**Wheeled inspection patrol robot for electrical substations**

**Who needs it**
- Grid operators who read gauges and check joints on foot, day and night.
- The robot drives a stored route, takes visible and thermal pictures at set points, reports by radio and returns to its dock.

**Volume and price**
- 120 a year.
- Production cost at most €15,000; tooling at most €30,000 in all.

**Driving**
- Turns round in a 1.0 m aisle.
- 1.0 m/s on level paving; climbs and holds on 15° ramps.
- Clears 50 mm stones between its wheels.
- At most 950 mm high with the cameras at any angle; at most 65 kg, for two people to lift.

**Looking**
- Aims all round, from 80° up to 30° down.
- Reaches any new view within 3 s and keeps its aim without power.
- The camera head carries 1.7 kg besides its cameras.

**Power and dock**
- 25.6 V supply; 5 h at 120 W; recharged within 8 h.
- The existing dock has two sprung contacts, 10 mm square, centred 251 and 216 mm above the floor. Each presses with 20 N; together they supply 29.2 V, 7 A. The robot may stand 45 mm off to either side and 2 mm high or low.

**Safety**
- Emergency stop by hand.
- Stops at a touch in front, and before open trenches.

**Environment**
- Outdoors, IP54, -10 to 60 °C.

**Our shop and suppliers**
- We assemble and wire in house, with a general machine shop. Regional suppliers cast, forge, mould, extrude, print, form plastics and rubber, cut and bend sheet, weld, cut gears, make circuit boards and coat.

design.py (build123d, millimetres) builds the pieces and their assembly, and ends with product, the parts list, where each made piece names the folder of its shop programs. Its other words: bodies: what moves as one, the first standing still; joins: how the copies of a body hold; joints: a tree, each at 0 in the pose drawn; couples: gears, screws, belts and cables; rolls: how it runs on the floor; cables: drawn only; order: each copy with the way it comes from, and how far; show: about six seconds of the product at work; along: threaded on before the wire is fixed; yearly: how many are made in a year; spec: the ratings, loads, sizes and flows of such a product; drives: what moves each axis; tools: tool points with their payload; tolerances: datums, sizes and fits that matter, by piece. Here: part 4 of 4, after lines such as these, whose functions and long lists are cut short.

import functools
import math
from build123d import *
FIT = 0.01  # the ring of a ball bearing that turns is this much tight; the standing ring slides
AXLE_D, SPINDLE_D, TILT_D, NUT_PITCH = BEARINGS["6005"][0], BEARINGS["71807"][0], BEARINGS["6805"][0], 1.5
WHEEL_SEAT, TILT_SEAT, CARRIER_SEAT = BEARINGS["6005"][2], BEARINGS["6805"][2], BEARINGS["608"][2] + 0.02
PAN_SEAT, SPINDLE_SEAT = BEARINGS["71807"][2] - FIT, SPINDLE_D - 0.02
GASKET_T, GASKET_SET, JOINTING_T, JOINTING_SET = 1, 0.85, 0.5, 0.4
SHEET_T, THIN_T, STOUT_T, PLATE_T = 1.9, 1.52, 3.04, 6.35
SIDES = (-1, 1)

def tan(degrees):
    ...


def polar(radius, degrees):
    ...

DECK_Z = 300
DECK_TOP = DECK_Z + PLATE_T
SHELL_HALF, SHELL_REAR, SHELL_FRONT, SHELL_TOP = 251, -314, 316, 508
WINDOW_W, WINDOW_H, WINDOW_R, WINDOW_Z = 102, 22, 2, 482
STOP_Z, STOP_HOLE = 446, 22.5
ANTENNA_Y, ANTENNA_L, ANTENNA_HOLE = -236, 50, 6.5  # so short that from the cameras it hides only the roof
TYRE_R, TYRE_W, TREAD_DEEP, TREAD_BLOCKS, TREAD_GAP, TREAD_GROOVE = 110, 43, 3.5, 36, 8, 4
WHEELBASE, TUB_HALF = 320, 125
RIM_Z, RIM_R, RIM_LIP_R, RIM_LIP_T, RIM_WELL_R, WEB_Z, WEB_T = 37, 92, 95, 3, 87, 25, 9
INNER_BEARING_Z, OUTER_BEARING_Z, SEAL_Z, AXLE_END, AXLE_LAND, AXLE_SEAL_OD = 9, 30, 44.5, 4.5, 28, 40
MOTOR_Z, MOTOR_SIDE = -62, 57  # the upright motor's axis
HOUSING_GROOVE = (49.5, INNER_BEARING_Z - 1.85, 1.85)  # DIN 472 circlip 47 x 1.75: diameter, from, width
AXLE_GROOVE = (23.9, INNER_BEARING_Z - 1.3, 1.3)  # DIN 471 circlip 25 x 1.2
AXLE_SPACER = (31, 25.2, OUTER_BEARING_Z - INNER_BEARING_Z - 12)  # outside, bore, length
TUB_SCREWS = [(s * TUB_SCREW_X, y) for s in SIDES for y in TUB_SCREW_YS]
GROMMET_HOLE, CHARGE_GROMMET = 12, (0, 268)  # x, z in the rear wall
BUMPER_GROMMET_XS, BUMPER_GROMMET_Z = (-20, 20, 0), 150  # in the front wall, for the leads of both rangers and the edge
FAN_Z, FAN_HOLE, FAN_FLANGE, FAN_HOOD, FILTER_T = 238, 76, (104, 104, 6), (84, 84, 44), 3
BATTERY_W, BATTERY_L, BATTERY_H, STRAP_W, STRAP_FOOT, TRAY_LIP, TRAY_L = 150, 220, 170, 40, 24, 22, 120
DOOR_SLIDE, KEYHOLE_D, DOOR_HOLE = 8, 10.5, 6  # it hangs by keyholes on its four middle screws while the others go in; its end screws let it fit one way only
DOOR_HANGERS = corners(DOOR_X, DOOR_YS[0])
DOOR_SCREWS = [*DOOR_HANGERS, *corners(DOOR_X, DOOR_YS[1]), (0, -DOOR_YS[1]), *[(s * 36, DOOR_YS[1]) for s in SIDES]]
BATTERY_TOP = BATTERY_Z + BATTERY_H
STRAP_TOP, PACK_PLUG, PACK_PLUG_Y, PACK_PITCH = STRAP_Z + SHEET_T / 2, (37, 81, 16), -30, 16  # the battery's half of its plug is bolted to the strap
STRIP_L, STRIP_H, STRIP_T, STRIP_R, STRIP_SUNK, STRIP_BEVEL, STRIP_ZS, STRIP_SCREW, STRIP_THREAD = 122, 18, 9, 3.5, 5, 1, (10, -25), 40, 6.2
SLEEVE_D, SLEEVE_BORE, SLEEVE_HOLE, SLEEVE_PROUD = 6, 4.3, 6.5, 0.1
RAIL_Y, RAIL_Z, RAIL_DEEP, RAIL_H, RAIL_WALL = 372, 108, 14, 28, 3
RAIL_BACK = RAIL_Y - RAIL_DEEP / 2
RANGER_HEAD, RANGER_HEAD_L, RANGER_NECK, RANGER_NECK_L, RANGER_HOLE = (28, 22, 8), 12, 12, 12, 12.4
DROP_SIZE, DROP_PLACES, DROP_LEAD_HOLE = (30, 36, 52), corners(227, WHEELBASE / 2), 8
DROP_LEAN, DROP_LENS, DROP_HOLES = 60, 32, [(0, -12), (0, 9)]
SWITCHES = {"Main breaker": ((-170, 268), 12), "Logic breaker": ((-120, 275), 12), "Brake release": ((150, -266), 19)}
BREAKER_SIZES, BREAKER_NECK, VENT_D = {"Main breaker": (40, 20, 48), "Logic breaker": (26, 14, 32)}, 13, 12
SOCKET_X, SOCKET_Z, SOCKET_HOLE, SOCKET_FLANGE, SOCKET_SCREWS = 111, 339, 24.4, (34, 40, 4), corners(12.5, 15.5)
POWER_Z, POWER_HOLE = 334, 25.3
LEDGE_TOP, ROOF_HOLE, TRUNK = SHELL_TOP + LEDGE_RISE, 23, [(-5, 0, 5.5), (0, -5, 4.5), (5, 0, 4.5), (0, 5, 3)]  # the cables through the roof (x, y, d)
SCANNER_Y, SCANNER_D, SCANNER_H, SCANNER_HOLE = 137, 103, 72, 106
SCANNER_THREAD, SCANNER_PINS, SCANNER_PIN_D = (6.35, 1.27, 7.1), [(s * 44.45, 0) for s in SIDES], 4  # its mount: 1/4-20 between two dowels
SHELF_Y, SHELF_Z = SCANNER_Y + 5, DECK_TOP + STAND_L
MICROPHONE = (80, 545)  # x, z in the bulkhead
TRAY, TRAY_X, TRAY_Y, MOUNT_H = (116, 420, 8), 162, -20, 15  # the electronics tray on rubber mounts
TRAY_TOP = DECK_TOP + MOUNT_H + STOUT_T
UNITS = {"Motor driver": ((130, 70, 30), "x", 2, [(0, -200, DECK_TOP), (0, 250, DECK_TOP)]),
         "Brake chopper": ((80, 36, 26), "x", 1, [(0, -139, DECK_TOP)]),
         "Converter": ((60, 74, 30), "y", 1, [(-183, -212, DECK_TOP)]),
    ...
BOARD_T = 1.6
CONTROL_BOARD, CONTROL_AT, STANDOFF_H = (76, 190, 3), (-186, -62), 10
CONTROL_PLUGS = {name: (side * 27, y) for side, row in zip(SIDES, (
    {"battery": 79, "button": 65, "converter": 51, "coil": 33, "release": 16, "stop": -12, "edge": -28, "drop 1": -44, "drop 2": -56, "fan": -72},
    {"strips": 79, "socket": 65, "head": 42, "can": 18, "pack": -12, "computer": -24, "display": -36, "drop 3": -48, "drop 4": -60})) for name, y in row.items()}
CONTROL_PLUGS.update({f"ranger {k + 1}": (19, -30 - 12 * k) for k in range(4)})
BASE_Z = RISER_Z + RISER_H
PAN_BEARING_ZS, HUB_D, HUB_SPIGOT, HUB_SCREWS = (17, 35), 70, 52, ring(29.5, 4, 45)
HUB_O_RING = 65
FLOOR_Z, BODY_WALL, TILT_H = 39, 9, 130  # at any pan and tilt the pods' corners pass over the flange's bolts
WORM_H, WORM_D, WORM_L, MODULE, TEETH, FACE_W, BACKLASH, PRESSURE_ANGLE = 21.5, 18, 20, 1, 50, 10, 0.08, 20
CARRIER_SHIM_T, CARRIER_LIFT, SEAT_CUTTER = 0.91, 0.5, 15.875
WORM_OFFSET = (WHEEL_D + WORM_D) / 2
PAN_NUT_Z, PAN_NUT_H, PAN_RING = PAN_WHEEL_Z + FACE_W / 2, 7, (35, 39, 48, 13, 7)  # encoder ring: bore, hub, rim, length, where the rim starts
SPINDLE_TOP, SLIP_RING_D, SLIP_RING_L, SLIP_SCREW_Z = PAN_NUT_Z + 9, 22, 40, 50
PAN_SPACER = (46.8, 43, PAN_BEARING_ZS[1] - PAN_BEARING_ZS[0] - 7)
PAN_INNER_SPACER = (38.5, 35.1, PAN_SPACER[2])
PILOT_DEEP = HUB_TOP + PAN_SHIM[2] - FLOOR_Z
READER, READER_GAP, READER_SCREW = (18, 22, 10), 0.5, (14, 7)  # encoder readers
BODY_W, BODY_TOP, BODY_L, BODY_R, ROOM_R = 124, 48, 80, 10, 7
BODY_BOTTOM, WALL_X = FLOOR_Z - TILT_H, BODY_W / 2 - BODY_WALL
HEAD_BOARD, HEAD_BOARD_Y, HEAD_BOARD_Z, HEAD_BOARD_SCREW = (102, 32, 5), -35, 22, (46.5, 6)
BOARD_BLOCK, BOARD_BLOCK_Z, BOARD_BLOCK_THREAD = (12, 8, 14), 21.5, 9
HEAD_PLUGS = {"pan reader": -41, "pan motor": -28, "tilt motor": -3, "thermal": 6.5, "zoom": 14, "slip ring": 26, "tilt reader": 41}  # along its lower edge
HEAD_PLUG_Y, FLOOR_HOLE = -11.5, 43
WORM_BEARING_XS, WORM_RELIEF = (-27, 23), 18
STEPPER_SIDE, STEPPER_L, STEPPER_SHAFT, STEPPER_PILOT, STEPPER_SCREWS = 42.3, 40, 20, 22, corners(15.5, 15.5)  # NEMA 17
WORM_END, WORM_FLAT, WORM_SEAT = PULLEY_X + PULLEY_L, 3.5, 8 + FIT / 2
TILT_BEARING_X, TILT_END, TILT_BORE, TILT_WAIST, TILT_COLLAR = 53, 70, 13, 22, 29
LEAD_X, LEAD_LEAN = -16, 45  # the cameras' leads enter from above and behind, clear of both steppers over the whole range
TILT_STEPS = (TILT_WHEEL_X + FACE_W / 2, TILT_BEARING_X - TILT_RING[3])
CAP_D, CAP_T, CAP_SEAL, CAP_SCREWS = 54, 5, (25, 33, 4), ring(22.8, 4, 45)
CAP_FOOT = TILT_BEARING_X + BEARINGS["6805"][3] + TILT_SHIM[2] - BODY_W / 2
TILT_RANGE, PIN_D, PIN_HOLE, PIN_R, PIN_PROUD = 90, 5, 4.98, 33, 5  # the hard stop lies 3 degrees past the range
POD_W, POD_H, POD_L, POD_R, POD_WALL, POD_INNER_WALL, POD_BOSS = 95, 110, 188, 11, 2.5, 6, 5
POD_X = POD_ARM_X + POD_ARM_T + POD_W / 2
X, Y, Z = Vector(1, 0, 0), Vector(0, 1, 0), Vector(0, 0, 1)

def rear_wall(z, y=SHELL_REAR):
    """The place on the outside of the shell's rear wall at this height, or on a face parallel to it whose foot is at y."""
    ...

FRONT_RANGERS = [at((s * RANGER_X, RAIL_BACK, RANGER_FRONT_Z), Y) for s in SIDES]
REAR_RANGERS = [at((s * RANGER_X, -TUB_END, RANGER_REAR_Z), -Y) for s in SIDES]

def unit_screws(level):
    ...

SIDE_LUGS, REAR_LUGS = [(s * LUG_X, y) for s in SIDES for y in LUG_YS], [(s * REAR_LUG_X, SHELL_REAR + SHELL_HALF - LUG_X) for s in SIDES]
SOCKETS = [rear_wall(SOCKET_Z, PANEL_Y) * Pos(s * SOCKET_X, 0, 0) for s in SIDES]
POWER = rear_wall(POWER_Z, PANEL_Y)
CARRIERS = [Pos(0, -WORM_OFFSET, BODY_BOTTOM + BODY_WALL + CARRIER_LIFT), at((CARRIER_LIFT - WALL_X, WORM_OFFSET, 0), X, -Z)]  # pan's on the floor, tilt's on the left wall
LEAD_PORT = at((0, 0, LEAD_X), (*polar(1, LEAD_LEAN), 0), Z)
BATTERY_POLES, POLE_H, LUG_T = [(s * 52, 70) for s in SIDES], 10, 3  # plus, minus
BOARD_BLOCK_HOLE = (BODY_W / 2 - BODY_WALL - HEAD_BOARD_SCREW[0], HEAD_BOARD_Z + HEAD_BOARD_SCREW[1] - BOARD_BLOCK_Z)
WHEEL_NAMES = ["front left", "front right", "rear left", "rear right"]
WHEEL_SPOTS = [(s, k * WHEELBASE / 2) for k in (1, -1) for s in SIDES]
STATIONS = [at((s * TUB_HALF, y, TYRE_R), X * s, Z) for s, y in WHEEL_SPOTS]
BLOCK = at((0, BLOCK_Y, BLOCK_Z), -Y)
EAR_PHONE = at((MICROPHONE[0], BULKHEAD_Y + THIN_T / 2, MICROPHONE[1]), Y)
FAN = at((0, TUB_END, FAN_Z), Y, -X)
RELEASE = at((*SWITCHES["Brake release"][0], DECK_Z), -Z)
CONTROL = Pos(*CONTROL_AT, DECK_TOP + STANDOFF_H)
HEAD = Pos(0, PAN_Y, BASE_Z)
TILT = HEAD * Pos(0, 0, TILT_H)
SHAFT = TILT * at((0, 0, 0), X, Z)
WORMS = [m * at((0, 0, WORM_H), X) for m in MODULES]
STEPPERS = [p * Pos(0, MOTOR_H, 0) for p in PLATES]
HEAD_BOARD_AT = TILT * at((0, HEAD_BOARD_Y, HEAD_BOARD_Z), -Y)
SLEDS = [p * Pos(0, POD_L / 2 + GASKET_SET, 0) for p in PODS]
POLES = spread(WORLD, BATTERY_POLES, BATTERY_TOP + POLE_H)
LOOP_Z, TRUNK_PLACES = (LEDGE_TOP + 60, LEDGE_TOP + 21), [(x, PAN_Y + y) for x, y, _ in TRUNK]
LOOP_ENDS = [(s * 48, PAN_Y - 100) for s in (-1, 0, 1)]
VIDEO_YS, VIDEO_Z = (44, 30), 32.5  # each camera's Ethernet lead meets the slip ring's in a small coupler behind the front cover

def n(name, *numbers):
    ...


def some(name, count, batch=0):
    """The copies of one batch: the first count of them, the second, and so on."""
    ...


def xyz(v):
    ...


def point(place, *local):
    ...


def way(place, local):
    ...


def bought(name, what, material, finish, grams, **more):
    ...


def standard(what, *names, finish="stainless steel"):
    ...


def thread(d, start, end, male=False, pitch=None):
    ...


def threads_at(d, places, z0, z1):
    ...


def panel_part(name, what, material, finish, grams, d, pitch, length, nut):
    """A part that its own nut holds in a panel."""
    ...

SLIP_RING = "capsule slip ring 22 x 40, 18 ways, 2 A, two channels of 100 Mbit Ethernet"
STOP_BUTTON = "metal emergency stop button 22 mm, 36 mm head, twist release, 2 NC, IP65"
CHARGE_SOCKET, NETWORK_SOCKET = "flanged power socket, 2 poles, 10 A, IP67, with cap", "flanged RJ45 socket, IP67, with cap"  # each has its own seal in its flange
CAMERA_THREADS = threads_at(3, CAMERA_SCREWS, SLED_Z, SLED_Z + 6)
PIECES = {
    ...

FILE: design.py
    **bought("Tilt seal", "rotary shaft seal 25 x 33 x 4, nbr", "rubber", "black rubber", 3),
    **bought("Housing circlip", "bore circlip DIN 472 47 x 1.75, groove 49.5 x 1.85", "spring steel", "blackened steel", 6, flexible=True),
    **bought("Axle circlip", "shaft circlip DIN 471 25 x 1.2, groove 23.9 x 1.3", "spring steel", "blackened steel", 2, flexible=True),
    **bought("Key", "parallel key DIN 6885 A 5 x 5 x 14", "steel", "steel", 2.5),
    **bought("Lock nut", "slotted lock nut M35 x 1.5, self-locking", "steel", "steel", 42, threads=[thread(SPINDLE_D, (0, 0, 0), (0, 0, PAN_NUT_H), False, NUT_PITCH)]),
    **bought("Pan encoder ring", "magnetic encoder ring 48, bore 35, absolute 17 bit", "stainless steel", "dark grey plastic", 45),
    **bought("Tilt encoder ring", "magnetic encoder ring 36, bore 25, absolute 17 bit", "stainless steel", "dark grey plastic", 26),
    **bought("Encoder reader", "magnetic encoder reader, absolute, SSI, 5 V", "aluminium", "blue plastic", 9, threads=threads_at(3, [(READER_SCREW[0], s * READER_SCREW[1]) for s in SIDES], 0, 7)),
    **bought("Slip ring", SLIP_RING, "aluminium", "black plastic", 28), **bought("Slip ring rotor", SLIP_RING, "pbt", "black plastic", 8),
    **bought("Battery", "self-heating wide-temperature LiFePO4 battery 25.6 V 30 Ah, -20 to 70 C, with protection, thermistor and RS-485", "abs", "blue plastic", 6800, threads=threads_at(6, BATTERY_POLES, BATTERY_H + POLE_H, BATTERY_H)),
    **bought("Battery lug", "crimp lug M6, 10 mm2", "copper", "tin", 8), **bought("Busbar", "covered busbar 100 A, four studs", "pbt", "black plastic", 60),
    **bought("Battery plug", "keyed battery connector 75 A, two poles and three signal contacts, both halves", "pc", "red plastic", 60),
    **bought("Head coupler", "in-line connector M12, 8 poles, plug and socket, moulded on", "tpu", "black plastic", 30),
    **bought("Video coupler", "in-line Ethernet connector M8, 4 poles, plug and socket, moulded on", "tpu", "black plastic", 12),
    **bought("Camera coupler", "miniature in-line Ethernet connector, 4 poles, latching, plug and socket", "pa6", "white plastic", 1.5),
    **bought("Motor driver", "dual brushless motor driver 24 V, 2 x 15 A, CAN, separate logic supply, hardware enable and forward enable, encoder inputs, brake outputs with release input", "aluminium", "black anodised aluminium", 380),
    **bought("Brake chopper", "shunt regulator for 24 V drives, clamps at 30 V, with its 2.2 ohm resistor, 50 W on a plate and 400 W for a second", "aluminium", "gold anodised aluminium", 150),
    **bought("Converter", "DC-DC converter 24 V to 12 V 8 A", "aluminium", "aluminium", 260),
    **bought("Contactor", "DC contactor 50 A, coil 24 V", "pbt", "black plastic", 190),
    **bought("Main fuse", "battery terminal fuse holder with 60 A fuse", "pbt", "red plastic", 45), **bought("Lead fuse", "covered blade fuse holder with 5 A fuse", "pbt", "black plastic", 20),
    **panel_part("Main breaker", "sealed toggle circuit breaker and isolating switch 40 A, 32 V DC, neck M12", "pbt", "black plastic", 65, 12, 1, BREAKER_NECK, 4),
    **panel_part("Logic breaker", "sealed push-to-reset circuit breaker 8 A, 32 V DC, neck M12", "pbt", "black plastic", 18, 12, 1, BREAKER_NECK, 4),
    **panel_part("Brake release", "panel push button 19 mm, momentary, 1 NO and 1 NC, 3 A, IP65", "stainless steel", "stainless steel", 24, 19, 1, 16, 3),
    **bought("Edge relay", "safety relay for 8k2 safety edges, 24 V 1 W, two monitored contacts", "pbt", "yellow plastic", 75),
    **bought("Filter fan", "filter fan 80 mm, 24 V 3 W, 35 m3/h, with rain hood and gasket, IP54", "abs", "black plastic", 150),
    **bought("Outlet filter", "outlet filter 64 x 124 with gasket, IP54", "abs", "black plastic", 40),
    **bought("Panel sealant", "polyurethane sealant, bead", "rubber", "black rubber", 2),
    **bought("Board block", "threaded mounting block M3, 12 x 8 x 14", "brass", "brass", 10,
             threads=[thread(3, (0, 0, 0), (BOARD_BLOCK_THREAD, 0, 0)), thread(3, *[(BOARD_BLOCK_HOLE[0], s * BOARD_BLOCK[1] / 2, BOARD_BLOCK_HOLE[1]) for s in SIDES])]),
    **bought("Inertial unit", "inertial measurement unit, USB, 5 V", "aluminium", "orange paint", 45),
    **bought("Computer", "passively cooled computer 12 V 25 W", "aluminium", "dark grey paint", 900),
    **bought("Ethernet switch", "Ethernet switch, 8 ports, 12 V 3 W", "steel", "dark blue paint", 190),
    **bought("Radio", "5 GHz radio bridge 12 V 6 W, antenna socket", "aluminium", "light grey paint", 150),
    **bought("Laser scanner", "16-line laser scanner, 103 x 72, 12 V 8 W", "aluminium", "#15161a paint", 830, threads=[thread(SCANNER_THREAD[0], (0, 0, 0), (0, 0, SCANNER_THREAD[2]), False, SCANNER_THREAD[1])]),
    **bought("Scanner screw", "socket cap screw 1/4-20 x 1/2", "stainless steel", "stainless steel", 6, threads=[thread(SCANNER_THREAD[0], (0, 0, 0), (0, 0, -2 * SCANNER_THREAD[0]), True, SCANNER_THREAD[1])]),
    **bought("Drop sensor", f"optical time-of-flight drop sensor 5 V, beam at {DROP_LEAN} degrees, range to 2 m as an open-collector pulse, brass inserts, IP67", "abs", "black plastic", 55, threads=threads_at(4, DROP_HOLES, 0, -8)),
    **panel_part("Ranger", "ultrasonic ranger 5 V, 0.1 to 3 m, beam 90 x 40 degrees, RS-485, neck M12 with seal, IP67", "pbt", "black plastic", 20, RANGER_NECK, 1, RANGER_NECK_L, 3),
    **bought("Safety edge", "safety edge switch, EPDM profile 22 x 22, closed ends, 8k2", "rubber EPDM", "black rubber", 170),
    **bought("Zoom camera", "network zoom camera block, 1080p, 25x, 24 V 6 W", "aluminium", "black paint", 330, threads=CAMERA_THREADS),
    **bought("Thermal camera", "network thermal camera core, 256 x 192, 24 V 3 W", "aluminium", "black paint", 210, threads=CAMERA_THREADS),
    **bought("Glass window", "coated glass window 62 x 3", "glass", "clear", 22),
    **bought("Germanium window", "coated germanium window 62 x 3", "germanium", "#3a3348 glass", 48),
    **bought("Display", "status display module 5 V, serial", "abs", "black plastic", 30),
    **bought("Vent", "breather vent M12 x 1, IP67", "pa6", "black plastic", 3, threads=[thread(VENT_D, (0, 0, 0), (0, 0, -7), True, 1)]),
    **panel_part("Stop button", STOP_BUTTON, "stainless steel", "stainless steel", 55, 22, 1, 16, 4),
    **bought("Stop button head", STOP_BUTTON, "aluminium", "#a51f2b paint", 22),
    **panel_part("Power button", "panel push button 25 mm, latching, flush, 10 A, IP65", "stainless steel", "stainless steel", 45, 25, 1, 18, 3),
    **panel_part("Antenna", "stub antenna 5 GHz, 50 long, bulkhead mount", "tpe", "black plastic", 10, 6.35, 0.706, 12, 3),
    **panel_part("Microphone", "panel microphone M12, IP65", "aluminium", "black plastic", 9, 12, 1, 14, 3),
    **bought("Charge socket", CHARGE_SOCKET, "zinc", "nickel", 48), **bought("Charge socket cap", CHARGE_SOCKET, "rubber", "black rubber", 6),
    **bought("Network socket", NETWORK_SOCKET, "zinc", "nickel", 48), **bought("Network socket cap", NETWORK_SOCKET, "rubber", "black rubber", 6),
    **bought("Ring terminal", "ring terminal M4, 2.5 mm2", "copper", "tin", 1),
    **bought("Charge grommet", "rubber grommet for a 12 mm hole, two wires", "rubber", "black rubber", 1),
    **bought("Bumper grommet", "rubber grommet for a 12 mm hole, bore 4", "rubber", "black rubber", 1),
    **bought("Post grommet", "rubber grommet for a 23 mm hole, walls 2 to 4, bore 19", "rubber", "black rubber", 2),
    **bought("Trunk grommet", "split rubber grommet for a 23 mm hole, walls 2 to 4, four cables", "rubber", "black rubber", 3),
    **bought("Skirt seal", "self-adhesive EPDM foam tape 4 x 3", "foam", "black rubber", 2),
    **bought("Lead bush", "nylon cable bush 11 x 9 x 5", "pa6", "white plastic", 0.2),
    **bought("Rubber mount", "anti-vibration mount 15 x 15, M4 stud and socket", "steel and rubber", "black rubber", 7, threads=[thread(4, (0, 0, 0), (0, 0, -6), True), *threads_at(4, [(0, 0)], MOUNT_H, MOUNT_H - 6)]),
    **bought("Standoff", "hexagon standoff M3 x 10, male and female", "brass", "brass", 2, threads=[thread(3, (0, 0, 0), (0, 0, -6), True), *threads_at(3, [(0, 0)], STANDOFF_H, STANDOFF_H - 6)]),
    **bought("Head spring washer", "spring lock washer M6, DIN 127 B, 6.1 x 11.8 x 1.6", "stainless steel", "stainless steel", 0.8),
    **bought("Gasket spacer", "spacer ring 5.5 x 10 x 2", "stainless steel", "stainless steel", 0.9),
    **standard("ORING 65x1.5", "Hub O-ring", finish="black rubber"), **standard("STUD M5x12", "Strap stud"), **standard("ISO7040 M5", "Strap nut"),
    **standard("STUD M3x25", "Plug stud"), **standard("ISO10511 M3", "Plug nut"), **standard("ISO2338 4x10", "Scanner pin"),
    **standard("ORING 31x1.5", "Pod O-ring", finish="black rubber"), **standard("INSERT M5x8", "Lug insert", finish="brass"), **standard("ISO7089 M6", "Head washer"),
    **standard("ISO2338 5x14", "Stop pin"), **standard("ISO2338 5x16", "Arm pin"), **standard("ISO2338 3x8", "Carrier pin"), **standard("ISO2338 3x10", "Clock pin"),
    **standard("CLINCH M5", "Flange clinch nut", "Wall clinch nut", "Floor clinch nut", "Bumper clinch nut"), **standard("CLINCH M4", "Box clinch nut", "Tray clinch nut", "Fan clinch nut"),
    **standard("CLINCH M3", "Socket clinch nut", "Fork clinch nut"),
    # Screws in metal go in with a thread lock that also seals; those on the battery's poles take a spring washer instead, which isn't drawn
    # Reader, fork and pod screws have a sealing ring under the head, and the carrier screws' counterbores are filled with sealant; neither is drawn
    **standard("ISO4026 M3x5", "Slip ring screw"), **standard("ISO4026 M3x4", "Pulley screw"),
    **standard("ISO4762 M3x6", "Control board screw", "Stepper screw", "Head board screw"),
    **standard("ISO4762 M3x8", "Motor plate screw", "Sled screw", "Camera screw"), **standard("ISO4762 M3x10", "Reader screw", "Fork screw"), **standard("ISO4762 M3x12", "Cover screw", "Shaft screw"),
    **standard("ISO4762 M4x8", "Spindle screw", "Panel screw", "Deck unit screw with thread lock", "Tray screw", "Tray unit screw with thread lock"),
    **standard("ISO4762 M4x10", "Strip screw", "Carrier screw", "Pod screw"), **standard("ISO4762 M4x12", "Sensor screw"), **standard("ISO4762 M4x25", "Hub screw"),
    **standard("ISO4762 M5x14", "Deck screw", "Shell screw"), **standard("ISO4762 M5x20", "Housing screw"),
    **standard("ISO4762 M6x12", "Pole screw"), **standard("ISO4762 M6x16", "Post foot screw", "Head bolt"),
    **standard("ISO4762 M6x16", "Wheel bolt", finish="blackened steel"),
    **standard("ISO7380 M3x8", "Socket screw"), **standard("ISO7380 M4x8", "Filter screw"), **standard("ISO7380 M4x10", "Block screw"),
    **standard("ISO7380 M5x8", "Door screw", "Rail screw", "Box screw"), **standard("ISO7380 M6x16", "Post top screw"),
    **standard("ISO10642 M3x12", "Cap screw", "Lid screw"), **standard("ISO10642 M3x16", "Board block screw"),
}

# ---------------------------------------------------------------- bodies, joins and joints
AXES = ["pan", "tilt"]
BODIES = {"frame": ["Tub floor-1"]}
for k, name in enumerate(WHEEL_NAMES):
    BODIES[f"{name} wheel"] = [*[f"{piece}-{k + 1}" for piece in ("Gear motor shaft", "Axle", "Axle spacer", "Axle circlip", "Hub cap", "Rim", "Tyre")],
                               *some("Wheel bearing inner", 2, k), *some("Wheel bolt", 4, k)]

BODIES["pan"] = [copy for piece, count in {
    "Centre housing": 1, "Pan hub": 1, "Pan spacer": 1, "Pan bearing outer": 2, "Hub screw": 4, "Slip ring rotor": 1, "Slip ring fork": 1, "Fork screw": 2, "Fork clinch nut": 2, "Hub O-ring": 1, "Cap gasket": 2, "Encoder reader": 2,
    "Reader screw": 4, "Worm carrier": 2, "Carrier screw": 4, "Worm bearing outer": 4, "Motor plate": 2, "Motor plate screw": 8, "Stepper motor": 2, "Stepper screw": 8, "Belt": 2,
    "Tilt bearing outer": 2, "Tilt cap": 2, "Tilt seal": 2, "Cap screw": 8, "Stop pin": 2, "Cover gasket": 2, "Housing cover": 2, "Cover screw": 12, "Head board": 1,
    "Head board screw": 2, "Board block": 2, "Board block screw": 2, "Carrier pin": 2, "Carrier shim": 2, "Pan shim": 1, "Tilt shim": 2, "Camera coupler": 2}.items() for copy in some(piece, count)]
BODIES["tilt"] = ["Key-2"] + [copy for piece, count in {
    "Tilt shaft": 1, "Lead bush": 1, "Tilt worm wheel": 1, "Tilt encoder ring": 1, "Tilt bearing inner": 2, "Pod arm": 2, "Arm pin": 2, "Shaft screw": 8, "Pod O-ring": 2, "Pod body": 2, "Pod screw": 8,
    "Vent": 2, "Pod gasket": 4, "Pod cover": 2, "Pod front": 2, "Lid screw": 16, "Glass window": 1, "Germanium window": 1, "Camera sled": 2, "Sled screw": 4, "Zoom camera": 1,
    "Thermal camera": 1, "Camera screw": 8, "Clock pin": 2}.items() for copy in some(piece, count)]
for k, name in enumerate(AXES):
    BODIES[f"{name} worm"] = [f"Worm-{k + 1}", f"Worm pulley-{k + 1}", f"Pulley screw-{k + 1}", *some("Worm bearing inner", 2, k)]
    BODIES[f"{name} rotor"] = [f"Stepper shaft-{k + 1}", f"Motor pulley-{k + 1}", f"Pulley screw-{k + 3}"]


def joined(how, to, *parts):
    return [[part, to, how] for part in parts]


LUGS = some("Shell lug", len(SIDE_LUGS)) + some("Rear lug", len(REAR_LUGS))
JOINS = [
    *joined("weld", "Tub floor-1", *some("Tub side", 2)), *joined("weld", "Bumper bracket-1", *some("Tub side", 2), "Tub floor-1", "Bumper plate-1", *some("Bumper wing", 2)),  # MIG; tight all round the tub
    *joined("weld", "Battery door-1", "Battery tray-1"),  # spot welds
    *joined("press", "Tub floor-1", *some("Wall clinch nut", 4), *some("Floor clinch nut", len(DOOR_SCREWS)), *some("Fan clinch nut", 4), "Charge grommet-1", *some("Bumper grommet", 3)),
    *joined("press", "Bumper plate-1", *some("Bumper clinch nut", 4)), *joined("press", "Battery door-1", *some("Strap stud", 4)), *joined("press", "Battery strap-1", *some("Plug stud", 2)),
    *joined("glue", "Battery strap-1", "Battery pad-1"), *joined("glue", "Tub floor-1", "Door gasket-1", *some("Gasket spacer", len(DOOR_SCREWS))),
    *joined("press", "Rear panel-1", *some("Socket clinch nut", 8)), *joined("press", "Electronics tray-1", *some("Tray clinch nut", 8)),
    *joined("press", "Scanner shelf-1", *some("Scanner pin", 2)), *joined("press", "Slip ring fork-1", *some("Fork clinch nut", 2)),
    *joined("glue", "Tilt shaft-1", *some("Pod arm", 2)),  # a removable compound only seals each pilot; the screws and the pin carry the arm
    *joined("press", "Charging box-1", *some("Box clinch nut", 6)), *joined("glue", "Bumper rail-1", "Safety edge-1"), *joined("press", "Bumper rail-1", "Lead bush-2"),
    *joined("glue", "Shell-1", *LUGS, *some("Panel keeper", 2), "Display window-1", "Display-1", "Stop plate-1", "Scanner seal-1", "Bulkhead-1"),
    *joined("glue", "Rear panel-1", "Panel gasket-1", "Panel sealant-1"), *joined("glue", "Deck-1", "Skirt seal-1", "Panel sealant-1", "Rear panel-1"),
    *joined("press", "Shell-1", *some("Post grommet", 4), "Trunk grommet-1"), *joined("glue", "Tilt shaft-1", "Tilt encoder ring-1"),
    *[[f"Lug insert-{k + 1}", lug, "press"] for k, lug in enumerate(LUGS)],
    *joined("press", "Head base-1", "Pan seal-1"), *joined("press", "Pan hub-1", *some("Pan bearing outer", 2)),
    *joined("press", "Centre housing-1", *some("Stop pin", 2), *some("Carrier pin", 2)), *joined("press", "Tilt shaft-1", *some("Tilt bearing inner", 2), *some("Clock pin", 2), "Lead bush-1"),
    *joined("glue", "Pod front-1", "Glass window-1"), *joined("glue", "Pod front-2", "Germanium window-1")]
for k in range(2):
    JOINS += [*joined("press", f"Tub side-{k + 1}", *some("Flange clinch nut", 4, k)),
              *joined("press", f"Worm-{k + 1}", *some("Worm bearing inner", 2, k)),
              *joined("glue", f"Worm carrier-{k + 1}", *some("Worm bearing outer", 2, k)),  # retaining compound, set with the worm's end play taken up
              *joined("press", f"Tilt cap-{k + 1}", f"Tilt seal-{k + 1}"), *joined("press", f"Pod arm-{k + 1}", f"Arm pin-{k + 1}")]
for k in range(4):
    JOINS += [*joined("press", f"Bearing housing-{k + 1}", f"Axle seal-{k + 1}"),
              *joined("press", f"Axle-{k + 1}", *some("Wheel bearing inner", 2, k)), *joined("glue", f"Rim-{k + 1}", f"Tyre-{k + 1}"),
              *joined("glue", f"Axle-{k + 1}", f"Hub cap-{k + 1}")]  # bedded in sealant, it shuts the bore

JOINTS = [{"name": f"{name} wheel", "type": "hinge", "on": "frame", "moves": f"{name} wheel", "at": point(place, 0, 0, RIM_Z + TYRE_W / 2), "axis": [1, 0, 0]} for name, place in zip(WHEEL_NAMES, STATIONS)]
JOINTS += [{"name": "pan", "type": "hinge", "on": "frame", "moves": "pan", "at": point(HEAD, 0, 0, FLOOR_Z), "axis": [0, 0, 1]},
           {"name": "tilt", "type": "hinge", "on": "pan", "moves": "tilt", "at": point(TILT, 0, 0, 0), "axis": [1, 0, 0], "range": [-TILT_RANGE, TILT_RANGE]}]
COUPLES = []  # each worm is polished, runs in synthetic worm gear grease, and is shimmed and swung into mesh; a belt of 1:1 leads to it
for k, name in enumerate(AXES):
    JOINTS += [{"name": f"{name} {part}", "type": "hinge", "on": "pan", "moves": f"{name} {part}", "at": point(place, 0, 0, 0), "axis": xyz(way(place, Z))}
               for part, place in (("worm", WORMS[k]), ("rotor", STEPPERS[k]))]
    COUPLES += [{"follows": f"{name} worm", "drive": name, "ratio": TEETH, "between": [f"Worm-{k + 1}", f"{name.title()} worm wheel-1"]},
                {"follows": f"{name} rotor", "drive": f"{name} worm", "between": [f"Motor pulley-{k + 1}", f"Worm pulley-{k + 1}"], "belt": f"Belt-{k + 1}"}]

# 100 rpm at the wheels is 1.15 m/s, on a route that scanner and front rangers find clear. Within a metre of anything, or if a ranger is silent, the robot creeps at 0.15 m/s, and stops
# within the edge's 11 mm. It reverses only at that creep, and stops short of all that the rear rangers hear but its dock. Where the inertial unit reads over 5 degrees it keeps to 0.5 m/s.
# With 50 ms to react it stops in 210 on dry paving, 250 on wet, and 190 down a wet slope of 15 degrees (420 down a dry one at full speed), all within the drop sensors' 460.
# The brakes give 11.7 N m a wheel and the drivers brake with 12 at most: 4 holds on 15 degrees, and 16 would tip the robot there.
# The head's steppers give 0.25 N m when running, and the greased worms pass 0.4 of it.
DRIVES = [{"joint": f"{name} wheel", "by": [f"Gear motor-{k + 1}", f"Gear motor shaft-{k + 1}"], "rated": 12, "peak": 24, "speed": 600, "brake": True} for k, name in enumerate(WHEEL_NAMES)]
DRIVES += [{"joint": name, "by": [f"Stepper motor-{k + 1}", f"Stepper shaft-{k + 1}"], "rated": 3, "peak": 5, "speed": (100, 80)[k]} for k, name in enumerate(AXES)]


# ---------------------------------------------------------------- order of assembly
def put(parts, direction=Z, travel=40):
    return {"put": [parts] if isinstance(parts, str) else parts, "from": xyz(direction), "travel": travel}


def steer(parts, *moves):
    return {"put": [parts] if isinstance(parts, str) else parts, "path": [xyz(move) for move in moves]}


def first(*parts):
    return {"put": list(parts)}


def group(name, *steps):
    return {"group": name, "steps": list(steps)}


def bearing(kind, k):
    return [f"{kind} bearing outer-{k}", f"{kind} bearing inner-{k}"]


def drive_steps(k):
    out, i = X * WHEEL_SPOTS[k][0], k + 1
    return [group(f"cartridge {i}", first(f"Bearing housing-{i}"), put(f"Axle seal-{i}", out), put(bearing("Wheel", 2 * i), -out, 60), put(f"Axle spacer-{i}", -out, 50),
                  put(bearing("Wheel", 2 * i - 1), -out), put(f"Housing circlip-{i}", -out), put(f"Axle-{i}", out, 70), put(f"Axle circlip-{i}", -out), put(f"Hub cap-{i}", out)),
            steer([f"Gear motor-{i}", f"Gear motor shaft-{i}"], -out * 38, Z * 240), put(f"Housing gasket-{i}", out, 60), put(f"@cartridge {i}", out, 60), put(some("Housing screw", 4, k), out, 90),
            group(f"wheel {i}", first(f"Rim-{i}"), put(f"Tyre-{i}", -out, 50)), put(f"@wheel {i}", out, 60), put(some("Wheel bolt", 4, k), out)]


def module_steps(k):
    along, i = way(WORMS[k], Z), k + 1
    across = way(WORMS[k], X)
    return [group(f"worm {i}", first(f"Worm-{i}"), put(bearing("Worm", 2 * i - 1), -along, 20), put(bearing("Worm", 2 * i), along)),
            group(f"{AXES[k]} module", first(f"Worm carrier-{i}"), put(f"@worm {i}", along, 70), put(f"Motor plate-{i}", along), put(some("Motor plate screw", 4, k), along),
                  put([f"Stepper motor-{i}", f"Stepper shaft-{i}"], -along, 70), put(some("Stepper screw", 4, k), along), put(f"Worm pulley-{i}", along), put(f"Motor pulley-{i}", along),
                  put(n("Pulley screw", i, i + 2), across), {"put": [f"Belt-{i}"], "in_place": "wound"})]  # an endless belt: it slides on with its pulleys, and the motor's slots tighten it


def pod_steps(k):
    out, i = X * SIDES[k], k + 1
    return [group(f"arm {i}", first(f"Pod arm-{i}"), put(f"Arm pin-{i}", out)), put(f"@arm {i}", out), put(some("Shaft screw", 4, k), out), put(f"Pod O-ring-{i}", out),
            put(f"Pod body-{i}", out), put(some("Pod screw", 4, k), -out, 30), put(f"Vent-{i}", out),
            group(f"camera {i}", first(f"Pod front-{i}"), put(("Glass window-1", "Germanium window-1")[k], Y), put(f"Camera sled-{i}", -Y), put(some("Sled screw", 2, k), -Y, 110),
                  put(("Zoom camera-1", "Thermal camera-1")[k], -Y, 120), put(some("Camera screw", 4, k), -Z)),
            put(f"Pod gasket-{i + 2}", Y), put(f"@camera {i}", Y, 120), put(some("Lid screw", 4, k + 2), Y),
            put(f"Pod gasket-{i}", -Y), put(f"Pod cover-{i}", -Y), put(some("Lid screw", 4, k), -Y)]


OUT_OF_WALL = way(rear_wall(STOP_Z), Z)
ORDER = [
    first("Tub floor-1"), put(some("Floor clinch nut", len(DOOR_SCREWS)), Z, 240), steer(some("Wall clinch nut", 4), Y * 15, Z * 120), steer(some("Fan clinch nut", 4), -Y * 15, Z * 120),
    *[step for k, s in enumerate(SIDES) for step in (group(f"side {k + 1}", first(f"Tub side-{k + 1}"), put(some("Flange clinch nut", 4, k), -Z, 240)), put(f"@side {k + 1}", X * s))],
    put("Bumper bracket-1", Y), group("bumper plate", first("Bumper plate-1"), put(some("Bumper clinch nut", 4), -Y)), put("@bumper plate", Y),
    put("Bumper wing-1", -X, 70), put("Bumper wing-2", X, 70), put("Charge grommet-1", -Y), put(some("Bumper grommet", 3), Y, 180), put("Filter fan-1", Y), put(some("Filter screw", 4), Y, 60),
    put(some("Ranger", 2), Y), steer(some("Ranger nut", 2), -Y * 15, Z * 60), put(some("Ranger", 2, 1), -Y), steer(some("Ranger nut", 2, 1), Y * 15, Z * 160),
    *[step for k in range(4) for step in drive_steps(k)],
    group("rail", first("Bumper rail-1"), put("Lead bush-2", -Y)), put("@rail", Y), put(some("Rail screw", 4), Y), put("Safety edge-1", Y, 50),
    group("block", first("Charging block-1"), put(some("Charging strip", 2), -Y), put(some("Contact sleeve", 2), Y), put(some("Ring terminal", 2), Y), put(some("Strip screw", 4), Y)),
    group("box", first("Charging box-1"), put(some("Box clinch nut", 6), Y, 100), put("@block", -Y), put(some("Block screw", 6), -Y)), put(some("Box gasket", 2), -Y),
    put("@box", -Y, 100), put(some("Box screw", 4), -Y, 120),
    group("panel", first("Rear panel-1"), put(some("Socket clinch nut", 8), -OUT_OF_WALL, 50), put("Panel gasket-1", OUT_OF_WALL), put(["Charge socket-1", "Charge socket cap-1"], OUT_OF_WALL, 50),
          put(["Network socket-1", "Network socket cap-1"], OUT_OF_WALL, 50), put(some("Socket screw", 8), OUT_OF_WALL), put("Power button-1", OUT_OF_WALL, 50), put("Power button nut-1", -OUT_OF_WALL, 50)),
    group("deck", first("Deck-1"), put("Skirt seal-1"), put(some("Sensor gasket", 4), -Z), put(some("Drop sensor", 4), -Z), put(some("Sensor screw", 8)), put("Outlet filter-1", -Z), put(some("Filter screw", 4, 1), -Z),
          put(["Main breaker-1", "Logic breaker-1"]), put(["Main breaker nut-1", "Logic breaker nut-1"], -Z), put("Brake release-1", -Z, 50), put("Brake release nut-1"),
          put("@panel"), put(some("Panel screw", 4), Z, 80), {"put": ["Panel sealant-1"], "in_place": "poured"},
          put([*some("Motor driver", 2), "Brake chopper-1", "Converter-1", "Contactor-1", "Busbar-1", "Edge relay-1", "Lead fuse-1", "Inertial unit-1"], Z, 80), put(some("Deck unit screw with thread lock", len(unit_screws(DECK_TOP))), Z, 80),
          put(some("Standoff", 6), Z, 80), put("Control board-1", Z, 80), put(some("Control board screw", 6), Z, 80), put(some("Rubber mount", 4), Z, 80),
          put(some("Head post", 4) + some("Scanner post", 4), Z, 80), put(some("Post foot screw", 8), -Z, 80)),
    put("Tub gasket-1"), put([f"Gasket spacer-{len(DOOR_SCREWS) + k + 1}" for k in range(len(TUB_SCREWS))]), put("@deck", Z, 80), put(some("Deck screw", 8), Z, 300),
    group("tray", first("Electronics tray-1"), put(some("Tray clinch nut", 8), -Z), put(["Computer-1", "Ethernet switch-1", "Radio-1"]), put(some("Tray unit screw with thread lock", len(unit_screws(TRAY_TOP))), Z, 80)),
    put("@tray", Z, 300), put(some("Tray screw", 4), Z, 300),
    group("scanner", first("Scanner shelf-1"), put(some("Scanner pin", 2)), put("Laser scanner-1"), put("Scanner screw-1", -Z)), put("@scanner", Z, 110), put(some("Post top screw", 4, 1), Z, 120),
    group("head plate", first("Head plate-1"), put(some("Head riser", 4)), put(some("Post foot screw", 4, 2), -Z)), put("@head plate"), put(some("Post top screw", 4), Z, 130),
    group("bulkhead", first("Bulkhead-1"), put("Microphone-1", Y), put("Microphone nut-1", -Y, 50)),
    *[group(f"lug {k + 1}", first(lug), put(f"Lug insert-{k + 1}", -Z)) for k, lug in enumerate(LUGS)],
    group("shell", first("Shell-1"), *[steer(f"@lug {k + 1}", -X * math.copysign(20, x), -Z * 40) for k, (x, _) in enumerate(SIDE_LUGS)],
          *[steer(f"@lug {len(SIDE_LUGS) + k + 1}", Y * 20, -Z * 40) for k in range(len(REAR_LUGS))], steer(some("Panel keeper", 2), Y * 20, -Z * 100),
          steer("Display-1", -OUT_OF_WALL * 20, -Z * 210), put("Display window-1", OUT_OF_WALL),
          steer("Stop plate-1", -OUT_OF_WALL * 20, -Z * 180), put(["Stop button-1", "Stop button head-1"], OUT_OF_WALL, 60),
          steer("Stop button nut-1", -OUT_OF_WALL * 50, -Z * 180), put("Antenna-1"), put("Antenna nut-1", -Z, 220), put([*some("Post grommet", 4), "Trunk grommet-1"]), put("@bulkhead")),
    put("@shell", Z, 310), put(some("Shell screw", len(LUGS)), -Z), put("Scanner seal-1", Z, 90), put(["Head coupler-1", *some("Video coupler", 2)]), put(some("Turret pad", 4)),
    put("Turret-1", Z, 110), put("Head gasket-1"),
    group("hub", first("Pan hub-1"), put(bearing("Pan", 1)), put("Pan spacer-1"), put("Pan inner spacer-1"), put(bearing("Pan", 2))),
    group("spindle", first("Pan spindle-1"), put(["Slip ring-1", "Slip ring rotor-1"], Z, 60), put("Slip ring screw-1", -Y)),
    group("base", first("Head base-1"), put("Pan seal-1")),
    group("tilt shaft", first("Tilt shaft-1"), put("Key-2"), put("Lead bush-1", way(SHAFT * LEAD_PORT, Z)), put("Tilt encoder ring-1", X), put("Clock pin-1", -X), put("Clock pin-2", X)),
    *[group(f"cap {k}", first(f"Tilt cap-{k}"), put(f"Tilt seal-{k}", X * s)) for k, s in zip((1, 2), SIDES)],
    group("fork", first("Slip ring fork-1"), put(some("Fork clinch nut", 2), Z, 60)), *module_steps(0), *module_steps(1),
    group("head", first("Centre housing-1"), put(some("Stop pin", 2), X), put("Hub O-ring-1", -Z), put("Pan shim-1", -Z), put("@hub", -Z), put(some("Hub screw", 4), -Z, 50), put("@spindle", -Z, 100),
          steer("Pan encoder ring-1", Z * 52, -Y * 80), put("Key-1", -Y, 60), steer("Pan worm wheel-1", Z * 40, -Y * 80), steer("Lock nut-1", Z * 20, -Y * 80),
          put("Encoder reader-1", Y, 60), put(some("Reader screw", 2), -Z, 60), steer("@fork", Z * 10, Y * 60), put(some("Fork screw", 2), -Z, 60),
          steer("Tilt worm wheel-1", X * 3, Y * 80), put("@tilt shaft", X, 150),
          put(bearing("Tilt", 1), -X), put(bearing("Tilt", 2), X), put("Tilt shim-1", -X), put("Tilt shim-2", X), put("Cap gasket-1", -X), put("Cap gasket-2", X), put("@cap 1", -X), put("@cap 2", X),
          put(some("Cap screw", 4), -X), put(some("Cap screw", 4, 1), X),
          put("Encoder reader-2", Y, 60), put(some("Reader screw", 2, 1), X),
          put("Carrier shim-1", -Y), put("@pan module", -Y, 60), put("Carrier pin-1", -Z, 60), put(some("Carrier screw", 2), -Z, 60),
          put("Carrier shim-2", Y), put("@tilt module", Y, 60), put("Carrier pin-2", -X), put(some("Carrier screw", 2, 1), -X),
          put(some("Board block", 2), -Y), put("Board block screw-1", -X), put("Board block screw-2", X), put("Head board-1", -Y), put(some("Head board screw", 2), -Y), put(some("Camera coupler", 2), Y),
          put("@base", -Z, 50), put(some("Spindle screw", 4), -Z),
          *pod_steps(0), *pod_steps(1)),
    put("@head"), put(some("Head washer", 4), Z, 190), put(some("Head spring washer", 4), Z, 190), put(some("Head bolt", 4), Z, 210),
    put("Cover gasket-1", -Y, 80), put("Housing cover-1", -Y, 80), put(some("Cover screw", 6), -Y, 80), put("Cover gasket-2", Y, 80), put("Housing cover-2", Y, 80), put(some("Cover screw", 6, 1), Y, 80),
    group("strap", first("Battery strap-1"), put(some("Plug stud", 2), -Z, 200), put("Battery pad-1", -Z, 200), put("Battery plug-1"), put(some("Plug nut", 2))),
    group("battery", first("Battery door-1"), put(some("Strap stud", 4), -Z), put("Battery tray-1"), put("Battery-1"),
          put("@strap", Z, 200), put(some("Strap nut", 4), Z, 200), put(["Main fuse-1", "Battery lug-1"]), put(some("Pole screw", 2))),
    put("Door gasket-1", -Z), put(some("Gasket spacer", len(DOOR_SCREWS)), -Z), put(some("Door screw", len(DOOR_HANGERS)), -Z),  # last, with the robot on a stand
    steer("@battery", Y * DOOR_SLIDE, -Z * 220), put(some("Door screw", len(DOOR_SCREWS))[len(DOOR_HANGERS):], -Z),
]


# ---------------------------------------------------------------- cables
def cable(d, colour, *stops, body="frame"):
    """A cable along straight runs, each corner rounded to 3.5 diameters; a name among the stops changes the body that carries it."""
    spots, owners = [], []
    for stop in stops:
        if isinstance(stop, str):
            body = stop
        else:
            spots.append(Vector(stop))
            owners.append(body)
    ways = [(b - a).normalized() for a, b in zip(spots, spots[1:])]
    through = [[owners[0], xyz(spots[0]), xyz(ways[0])]]
    for spot, owner, a, b in zip(spots[1:], owners[1:], ways, ways[1:]):
        back = 3.5 * d * tan(a.get_angle(b) / 2)
        through += [[owner, xyz(spot - a * back), xyz(a)], [owner, xyz(spot + b * back), xyz(b)]] if back > 0.1 else [[owner, xyz(spot), xyz(a)]]
    return {"d": d, "finish": f"{colour} plastic", "through": through + [[owners[-1], xyz(spots[-1]), xyz(ways[-1])]]}


def terminal(name, x=0, k=0):
    (_, _, high), _, _, places = UNITS[name]
    return Vector(places[k]) + Vector(x, 0, high + 6)


def plug(name, x=0):
    return Vector(point(CONTROL, *CONTROL_PLUGS[name], BOARD_T)) + X * x


def level(spot, z):
    return Vector(spot[0], spot[1], z) if isinstance(spot, tuple) else Vector(spot.X, spot.Y, z)


def down_to(end, z, *via):
    """A run at height z through the places given, then down onto a terminal."""
    return [*[level(spot, z) for spot in via], level(end, z), end]


def link(d, colour, start, end, z, *via):
    return cable(d, colour, start, level(start, z), *down_to(end, z, *via))


def motor_cable(k):
    side, y = WHEEL_SPOTS[k]
    toward, x, z = -math.copysign(1, y), side * (TUB_HALF + MOTOR_Z), TYRE_R + 111
    start = (x, y + toward * (MOTOR_SIDE / 2 + 3), z)
    rise = (side * 30, y + toward * 62)
    return cable(6.5, "black", start, level(start, 262), level(rise, 296), level(rise, 385), *down_to(terminal("Motor driver", side * 30, y > 0), 385))


def drop_cable(k):
    x, y = DROP_PLACES[k]
    via = [(205, 215), (-130, 215), (-130, 10)] if x > 0 < y else [(205, -255), (-130, -255), (-130, -150)] if x > 0 else []
    return link(3, "grey", Vector(x, y, DECK_Z - GASKET_SET), plug(f"drop {k + 1}"), 378 + 2 * k, *via)


def ranger_cable(k):
    """A front ranger's lead comes through the tub's wall between the motors; a rear one's passes outside its motor. All rise through the hatch."""
    start, side = Vector(point((FRONT_RANGERS + REAR_RANGERS)[k], 0, 0, -RANGER_NECK_L)), SIDES[k % 2]
    x, end, z = BUMPER_GROMMET_XS[k % 2], plug(f"ranger {k + 1}"), (338, 343)[k % 2]
    front = [start - Y * 25, (x, 240, BUMPER_GROMMET_Z), (x, 160, BUMPER_GROMMET_Z), (x, 160, 275), (x, 80, 275), (x, 80, z), (-60, 10 * side, z), (-120 + 5 * side, -20, z), (-120 + 5 * side, end.Y, z)]
    rear = [(start.X, -108, start.Z), (start.X, -108, 270), (side * 66, -108, 270), (side * 66, -108, z), (-100, -108, z), (-135, end.Y, z)]
    return cable(4, "grey", start, *(front if k < 2 else rear), level(end, z), end)


def in_head(*local):
    return Vector(point(TILT, *local))


def head_plug(name, under=False):
    """The last run to a plug of the head board, from below; a flat lead comes under the board's edge."""
    end = Vector(point(HEAD_BOARD_AT, HEAD_PLUGS[name], HEAD_PLUG_Y, BOARD_T))
    turn = end - Y * 13
    return [*[turn + Vector(0, y, -8.5) for y in (19, 0) if under], turn, end]


def into_pod(side, inner, back):
    """A loop over the tilt shaft gives a camera's lead slack for the whole range; the Ethernet lead lies inside the supply lead."""
    x, wall, z = LEAD_X + 2 * side, side * (POD_X - POD_W / 2 + POD_INNER_WALL + 6), 1.5 if inner else -2
    beside = Vector(0, *polar(-1.5 if inner else 2, 180 + LEAD_LEAN))
    port = lambda radius: in_head(x, *polar(radius, 90 + LEAD_LEAN)) + beside
    pod = [(wall, 0, z), (wall, -35, z), (side * POD_X, -35, z), (side * POD_X, POD_L / 2 + GASKET_SET + back, z)]
    return [port(31 if inner else 37), "tilt", port(0 if inner else -1), *[in_head(*spot) for spot in pod]]


def camera_supply(side, name, back):
    u, y, z = HEAD_PLUGS[name], 18 - 2 * side, VIDEO_Z + 4
    return cable(1.2, "grey", *head_plug(name, True)[::-1], in_head(u, HEAD_BOARD_Y + 4.4, z), in_head(u, y, z), in_head(LEAD_X + 2 * side, y, z), *into_pod(side, False, back), body="pan")


def camera_video(k, back):
    """From the slip ring's rotor between the steppers, up the right side and through its coupler."""
    x, y, low = 38.5 - 3.5 * k, 3 * k, ROTOR_TOP + 11
    return cable(2.5, "blue", in_head(0, y, ROTOR_TOP), in_head(0, y, low), in_head(x, y, low), in_head(x, VIDEO_YS[k], low), in_head(x, VIDEO_YS[k], VIDEO_Z),
                 *[in_head(LEAD_X + 2 * SIDES[k], y, VIDEO_Z) for y in (VIDEO_YS[k], 12)], *into_pod(SIDES[k], True, back), body="pan")


def pack_leads(d, colour, spot, turn, below, above):
    """From the battery round to its plug, and on from there. Beyond the plug the leads hang in a loop, so that the battery can be lowered clear of the tub and unplugged."""
    rear, front = (Vector(spot[0], PACK_PLUG_Y + s * PACK_PLUG[1] / 2, STRAP_TOP + PACK_PLUG[2] / 2 + spot[1]) for s in SIDES)
    back, rise, loop = rear - Y * turn, front + Y * turn, (spot[0], -55 - 2 * spot[1])
    return [cable(d, colour, *below, (below[-1][0], back.Y, back.Z), back, rear), cable(d, colour, front, rise, level(rise, 310), level(loop, 380), level(loop, above[0].Z), *above)]


def battery_leads(k, colour, *above):
    return pack_leads(6, colour, (SIDES[k] * PACK_PITCH / 2, 0), 26, [point(POLES[k], 0, -35, (12, 4.5)[k])], above)


def breaker(name, x):
    return Vector(*SWITCHES[name][0], DECK_TOP + BREAKER_SIZES[name][2]) + X * x


def trunk(k, colour, end, z, *via):
    place, loop = TRUNK_PLACES[k], LOOP_ENDS[k]
    return cable(TRUNK[k][2], colour, level(place, BASE_Z + SPINDLE_TOP - SLIP_RING_L), level(place, LOOP_Z[0]), level(loop, LOOP_Z[0]), level(loop, LOOP_Z[1]), level(place, LOOP_Z[1]),
                 *down_to(end, z, place, *via))


ROTOR_TOP, CAMERA_BACKS = SPINDLE_TOP + 7 - TILT_H, (-102, -84)

# Rail            source                                feeds
# 25.6 V, 40 A    60 A fuse on the battery's pole,      two motor drivers (2 x 15 A each): four gear motors with their brakes and encoders, 6.3 A each, 12.5 A at peak;
#                 its plug, main breaker, contactor     every return meets at the busbar. The control board charges this rail through R15 before it closes the contactor,
#                                                       and sees it fall again when the contactor opens. The brake chopper, at the rear driver's terminals, holds it to 30 V
#                                                       when a cold or full battery takes no charge: it burns 410 W, against 350 from the hardest stop and 45 down 15 degrees
# 25.6 V, 2 A     contactor, lead fuse, control board   both stepper drivers on the head board (1.2 A a phase), by the slip ring
#                 F1
# 25.6 V, 8 A     main breaker, logic breaker,          control board, converter, filter fan (Q5), edge relay, the motor drivers' logic and both stop channels
#                 power button
# stop channel 1  F4, stop button, brake release        contactor coil (Q1) and precharge: all six drives lose their supply, and the brakes close. While the release is held,
#                                                       it feeds the four brakes instead, for pushing; letting go, the stop button or the power button closes them
# stop channel 2  F3, stop button                       the motor drivers' hardware enable, which they report on CAN
# edge contact 1  stop channel 2, edge relay            the motor drivers' forward enable: with the edge pressed they brake, and then turn the wheels only backward
# edge contact 2  F3, edge relay                        the microcontroller, which has the robot back off, and opens the contactor if a wheel still turns forward
# 25.6 V, 1.1 A   relay K1, F2                          by the slip ring, the head board with two encoder readers, and both cameras; K1 sheds only these, on the dock
#                                                       and when a tenth of the charge is left
# 12 V, 8 A       converter                             computer, Ethernet switch, radio, laser scanner; they stay on in the dock and on the way home to it
# 5 V, 1 A        control board U1                      its microcontroller, display, four drop sensors, four rangers
# 29.2 V, 7 A     strips, through the ideal diode U6    battery (5 A), even when it is flat or the robot is off, and what stays on (2 A); the socket takes a 3 A hand charger through D1
# Each camera's Ethernet has four ways of the slip ring and a port of the switch. The battery's charge and temperature, and the rangers, are read on the head's RS-485 bus.
# The computer feeds the inertial unit and the microphone. Leads that aren't red or black have several cores, with their return among them.
# The leads are tied down in looms; the ties and their bases aren't drawn
CABLES = [
    *battery_leads(0, "red", Vector(-40, 85, 460), (-125, 150, 420), *down_to(breaker("Main breaker", 12), 396)),
    *battery_leads(1, "black", Vector(-20, 80, 469), (-120, 110, 440), *down_to(terminal("Busbar", -7), 412)),
    *pack_leads(3, "grey", (0, 5), 14, [(34, -55, BATTERY_TOP), (34, -55, STRAP_TOP + 13)], down_to(plug("pack"), 440, (-50, -105), (-125, -105))),
    link(6, "red", breaker("Main breaker", -12), terminal("Contactor", -14), 386, (-215, 225)), link(3.5, "red", breaker("Main breaker", -4), breaker("Logic breaker", -6), 372, (-150, 282)),
    link(3.5, "red", breaker("Logic breaker", 6), plug("battery", -2), 368, (-150, 130), (-150, 40)), link(3.5, "black", terminal("Busbar") - Y * 5, plug("battery", 2), 376, (-220, 110)),
    link(6, "red", terminal("Contactor", 14), terminal("Motor driver", -54), 412, (-125, -130)), link(6, "red", terminal("Contactor", 6), terminal("Motor driver", -54, 1), 394, (-120, 215)),
    link(6, "black", terminal("Busbar"), terminal("Motor driver", 54), 432, (-40, 70), (30, -10)), link(6, "black", terminal("Busbar", 7), terminal("Motor driver", 48, 1), 406, (-110, 235)),
    *[link(6, colour, terminal("Motor driver", 44 * s), terminal("Brake chopper", 16 * s), 364) for colour, s in zip(("red", "black"), SIDES)],
    link(2.5, "red", terminal("Contactor", 10) - Y * 5, terminal("Lead fuse", -3), 380), link(2.5, "red", terminal("Lead fuse", 3), plug("coil") + Y * 2.5, 372, (-107, 20)),
    *[motor_cable(k) for k in range(4)],
    link(5, "grey", plug("converter"), terminal("Converter", -18), 372, (-195, -40)), link(4, "grey", plug("coil") - Y * 1.5, terminal("Contactor", -5), 380),
    link(5, "violet", plug("can"), terminal("Motor driver", -12), 372, (-120, -150)), link(5, "violet", terminal("Motor driver", 12), terminal("Motor driver", 12, 1), 372, (42, -100), (42, 0), (42, 100)),
    link(4, "grey", plug("computer"), terminal("Computer", -44), 404, (-60, -20)),
    link(4, "grey", terminal("Converter", 20), terminal("Computer", -30), 420, (110, -130)), link(4, "grey", terminal("Converter", 12), terminal("Radio", -24), 408),
    link(4, "grey", terminal("Converter", 4), terminal("Ethernet switch", -28), 426, (20, -120), (50, 90)),
    link(5, "blue", terminal("Computer", 0), terminal("Ethernet switch", 4), 405), link(5, "blue", terminal("Radio", 22), terminal("Ethernet switch", 22), 408),
    link(3, "grey", terminal("Inertial unit"), terminal("Computer", 12), 396),
    cable(5, "blue", (2.5, SCANNER_Y - 32, SHELF_Z + PLATE_T), (2.5, SCANNER_Y - 32, 440), *down_to(terminal("Ethernet switch", -20), 440)),
    cable(4, "grey", (-3, SCANNER_Y - 32, SHELF_Z + PLATE_T), (-3, SCANNER_Y - 32, 434), *down_to(terminal("Converter", -6), 434, (-50, -110))),
    trunk(0, "grey", plug("head"), 448), trunk(1, "blue", terminal("Ethernet switch", -12), 448, (60, -22), (60, 85)), trunk(2, "blue", terminal("Ethernet switch", -4), 456, (55, 80)),
    # What is fixed in the shell has a loop long enough to be unplugged with the shell raised clear of the risers.
    cable(3, "grey", point(EAR_PHONE, 0, 0, -14), (MICROPHONE[0], 20, MICROPHONE[1]), level(TRUNK_PLACES[3], MICROPHONE[1]), *down_to(terminal("Computer", -16), 478, TRUNK_PLACES[3], (0, 70), (125, 70), (125, -110), (146, -110))),
    cable(3, "black", (0, ANTENNA_Y, SHELL_TOP - 12), *down_to(terminal("Radio", 0), 458, (0, ANTENNA_Y), (-140, ANTENNA_Y), (-140, -165))),
    cable(4, "yellow", point(rear_wall(STOP_Z), 0, 0, -40), *down_to(plug("stop"), 444.6, (0, -240), (140, -240), (140, -205), (-195, -205), (-195, -100))),
    cable(3, "grey", point(rear_wall(WINDOW_Z), -30, 0, -12), *down_to(plug("display"), 481, (-30, -270), (120, -270), (120, -185), (-120, -185))),
    cable(4, "grey", point(POWER, 0, 0, -32), (0, -256, POWER_Z), (0, -256, 390), *down_to(plug("button"), 390, (-110, -256))),
    link(4, "grey", Vector(point(RELEASE, 0, 0, -38)), plug("release"), 362, (-90, -266), (-140, -190), (-180, -140)),
    cable(5, "grey", point(SOCKETS[0], 0, 0, -26), (-SOCKET_X, -245, SOCKET_Z), (-SOCKET_X, -245, 400), *down_to(plug("socket"), 400)),
    cable(5, "blue", point(SOCKETS[1], 0, 0, -26), (SOCKET_X, -245, SOCKET_Z), (SOCKET_X, -245, 416), *down_to(terminal("Ethernet switch", 13), 416)),
    *[cable(3.2, colour, point(BLOCK, 18 - STRIP_SCREW, z, -SLEEVE_PROUD - 2.4), point(BLOCK, 2 * s, z, -SLEEVE_PROUD - 2.4), (2 * s, -235, CHARGE_GROMMET[1]), (2 * s, -90, CHARGE_GROMMET[1]), (2 * s, -90, 360 + 2 * s),
            *down_to(plug("strips", 2 * s), 360 + 2 * s, (-60, -45))) for colour, z, s in zip(("red", "black"), STRIP_ZS, SIDES)],
    cable(4, "black", (0, RAIL_BACK + RAIL_WALL + 3.5, RAIL_Z), (0, 320, RAIL_Z), (0, 240, BUMPER_GROMMET_Z), (0, 160, BUMPER_GROMMET_Z), (0, 160, 275), (0, 92, 275), (0, 92, 356),
          *down_to(terminal("Edge relay", 9), 356, (-60, -10), (-65, -110))),
    link(4, "yellow", terminal("Edge relay", -9), plug("edge"), 366),
    cable(2.5, "grey", point(FAN, -8, 8, 0), (8, 180, FAN_Z + 8), (8, 180, 283), (8, 92, 283), (8, 92, 348), *down_to(plug("fan"), 348, (-125, -40), (-180, -120))),
    *[drop_cable(k) for k in range(4)], *[ranger_cable(k) for k in range(4)],
    cable(1.2, "grey", in_head(0, -3, ROTOR_TOP), in_head(0, -3, ROTOR_TOP + 11), in_head(38, -3, ROTOR_TOP + 11), in_head(38, -20, ROTOR_TOP + 11), in_head(38, -20, 2.5), *head_plug("slip ring", True), body="pan"),
    cable(2.5, "red", point(STEPPERS[0], -15.6, 0, -STEPPER_L), in_head(HEAD_PLUGS["pan motor"], -49.6, -20), *head_plug("pan motor"), body="pan"),
    cable(1.2, "red", point(STEPPERS[1], 0, -12, -STEPPER_L), in_head(HEAD_PLUGS["tilt motor"], WORM_OFFSET, 17), in_head(HEAD_PLUGS["tilt motor"], -22, 17), *head_plug("tilt motor", True), body="pan"),
    cable(2.5, "grey", in_head(-40, 0, BODY_BOTTOM + BODY_WALL + READER[2]), in_head(-40, 0, -52), in_head(HEAD_PLUGS["pan reader"], -49.6, -52), *head_plug("pan reader"), body="pan"),
    cable(1.2, "grey", in_head(47, -READER[1] / 2, -23), in_head(47, -21, -23), in_head(47, -21, 2), *head_plug("tilt reader", True), body="pan"),
    camera_supply(-1, "zoom", CAMERA_BACKS[0]), camera_supply(1, "thermal", CAMERA_BACKS[1]), *[camera_video(k, back) for k, back in enumerate(CAMERA_BACKS)],
]


def held(*diameters, base=None, faces=()):
    """Sizes about the piece's z axis that are held closer than usual: diameters (diameter, z, grade), and faces (diameter, z, plus or minus) from the face at base (diameter, z)."""
    spot = lambda d, z, *_: [0, d / 2, z]
    datums = {"datums": [spot(*base), *[spot(*first) for first in diameters[:1]]]} if base else {}
    return {"general": "ISO 2768-mK", **datums, "features": [{"at": spot(*f), "size": f[2]} for f in diameters] + [{"at": spot(*f), "place": f[2]} for f in faces]}


def held_spacer(outside, bore, length, band):
    return held(base=((outside + bore) / 2, 0), faces=[((outside + bore) / 2, length, band)])


TIGHT = [-0.008, 0.007]  # k5 to m5, about a shaft that is drawn FIT over its size
CLOSE = 0.05  # lengths in a bearing stack: the wheels' circlips keep 0.02 or more to spare, and the head's shims stay within their sets

TOLERANCES = {"Pan spindle": held((SPINDLE_SEAT, PAN_BEARING_ZS[1], [-0.005, 0.011])),
              "Pan hub": held((PAN_SEAT, PAN_BEARING_ZS[1], "js6"), base=(HUB_O_RING, FLOOR_Z), faces=[(PAN_SEAT - 2, PAN_BEARING_ZS[0], CLOSE)]),
              "Pan spacer": held_spacer(*PAN_SPACER, 0.005), "Pan inner spacer": held_spacer(*PAN_INNER_SPACER, 0.005), "Axle spacer": held_spacer(*AXLE_SPACER, 0.03),
              "Axle": held((AXLE_D + FIT, OUTER_BEARING_Z, TIGHT), base=(AXLE_D + 1, OUTER_BEARING_Z + 12), faces=[(AXLE_D - 0.5, AXLE_GROOVE[1], CLOSE)]),
              "Bearing housing": held((WHEEL_SEAT, OUTER_BEARING_Z, "H7"), base=(WHEEL_SEAT - 3, OUTER_BEARING_Z + 12), faces=[(WHEEL_SEAT + 1, HOUSING_GROOVE[1], CLOSE)]),
              "Tilt shaft": held(*[(TILT_D + FIT, s * (TILT_BEARING_X + 3), TIGHT) for s in SIDES], base=(TILT_D + 2, TILT_STEPS[0]), faces=[(TILT_D + 2, TILT_STEPS[1], CLOSE)]),
              "Tilt cap": held(base=(CAP_D - 4, 0), faces=[(TILT_SEAT - 3, CAP_FOOT, CLOSE)]), "Worm": held(*[(WORM_SEAT, x + 3, "js5") for x in WORM_BEARING_XS]),
              "Centre housing": {"general": "ISO 2768-mK", "features": [
                  *[{"at": [s * (TILT_BEARING_X + 3), 0, TILT_SEAT / 2], "size": "H7"} for s in SIDES],
                  *[{"at": [s * (BODY_W / 2 - JOINTING_SET), 0, CAP_D / 2 - 4], "place": CLOSE} for s in SIDES],
                  {"at": [0, HUB_SPIGOT / 2 - 2, BODY_BOTTOM + PILOT_DEEP], "place": CLOSE}, *[{"at": point(carrier, 0, 0, -CARRIER_SHIM_T), "place": CLOSE} for carrier in CARRIERS]]},
              "Worm carrier": {"general": "ISO 2768-mK", "datums": [[0, 0, 0]], "features": [{"at": [x + 3, CARRIER_SEAT / 2, WORM_H], "size": "js7", "position": 2 * CLOSE} for x in WORM_BEARING_XS]}}

product = {
    "name": "Wheeled inspection patrol robot",
    "yearly": 120,
    "pieces": PIECES,
    "bodies": BODIES,
    "joins": JOINS,
    "joints": JOINTS,
    "couples": COUPLES,
    "drives": DRIVES,
    "rolls": {"along": [0, 1, 0], "wheels": [[f"{name} wheel", f"Tyre-{k + 1}"] for k, name in enumerate(WHEEL_NAMES)]},
    "tools": [{"on": "Zoom camera-1", "at": point(SLEDS[0], 0, -26, 0), "payload_kg": 1.7}],  # what the head may carry besides its cameras
    "cables": CABLES,
    "order": ORDER,
    "tolerances": TOLERANCES,
    "show": [{"move": {"roll": 450}, "seconds": 1.5}, {"move": {"pan": 100, "tilt": 55}, "seconds": 1.2}, {"move": {"pan": -80, "tilt": -40}, "seconds": 1.8},
             {"move": {"pan": 0, "tilt": 0}, "seconds": 0.8}, {"move": {"roll": 750}, "seconds": 1}],
    "spec": {"grams": 50000, "volts": 25.6, "watts": 120, "run_hours": 5, "ip": 54, "use": "outdoor", "celsius": [-10, 60],
             "hot": {"Battery-1": 25}},  # its heating film, which runs before a charge in frost
}
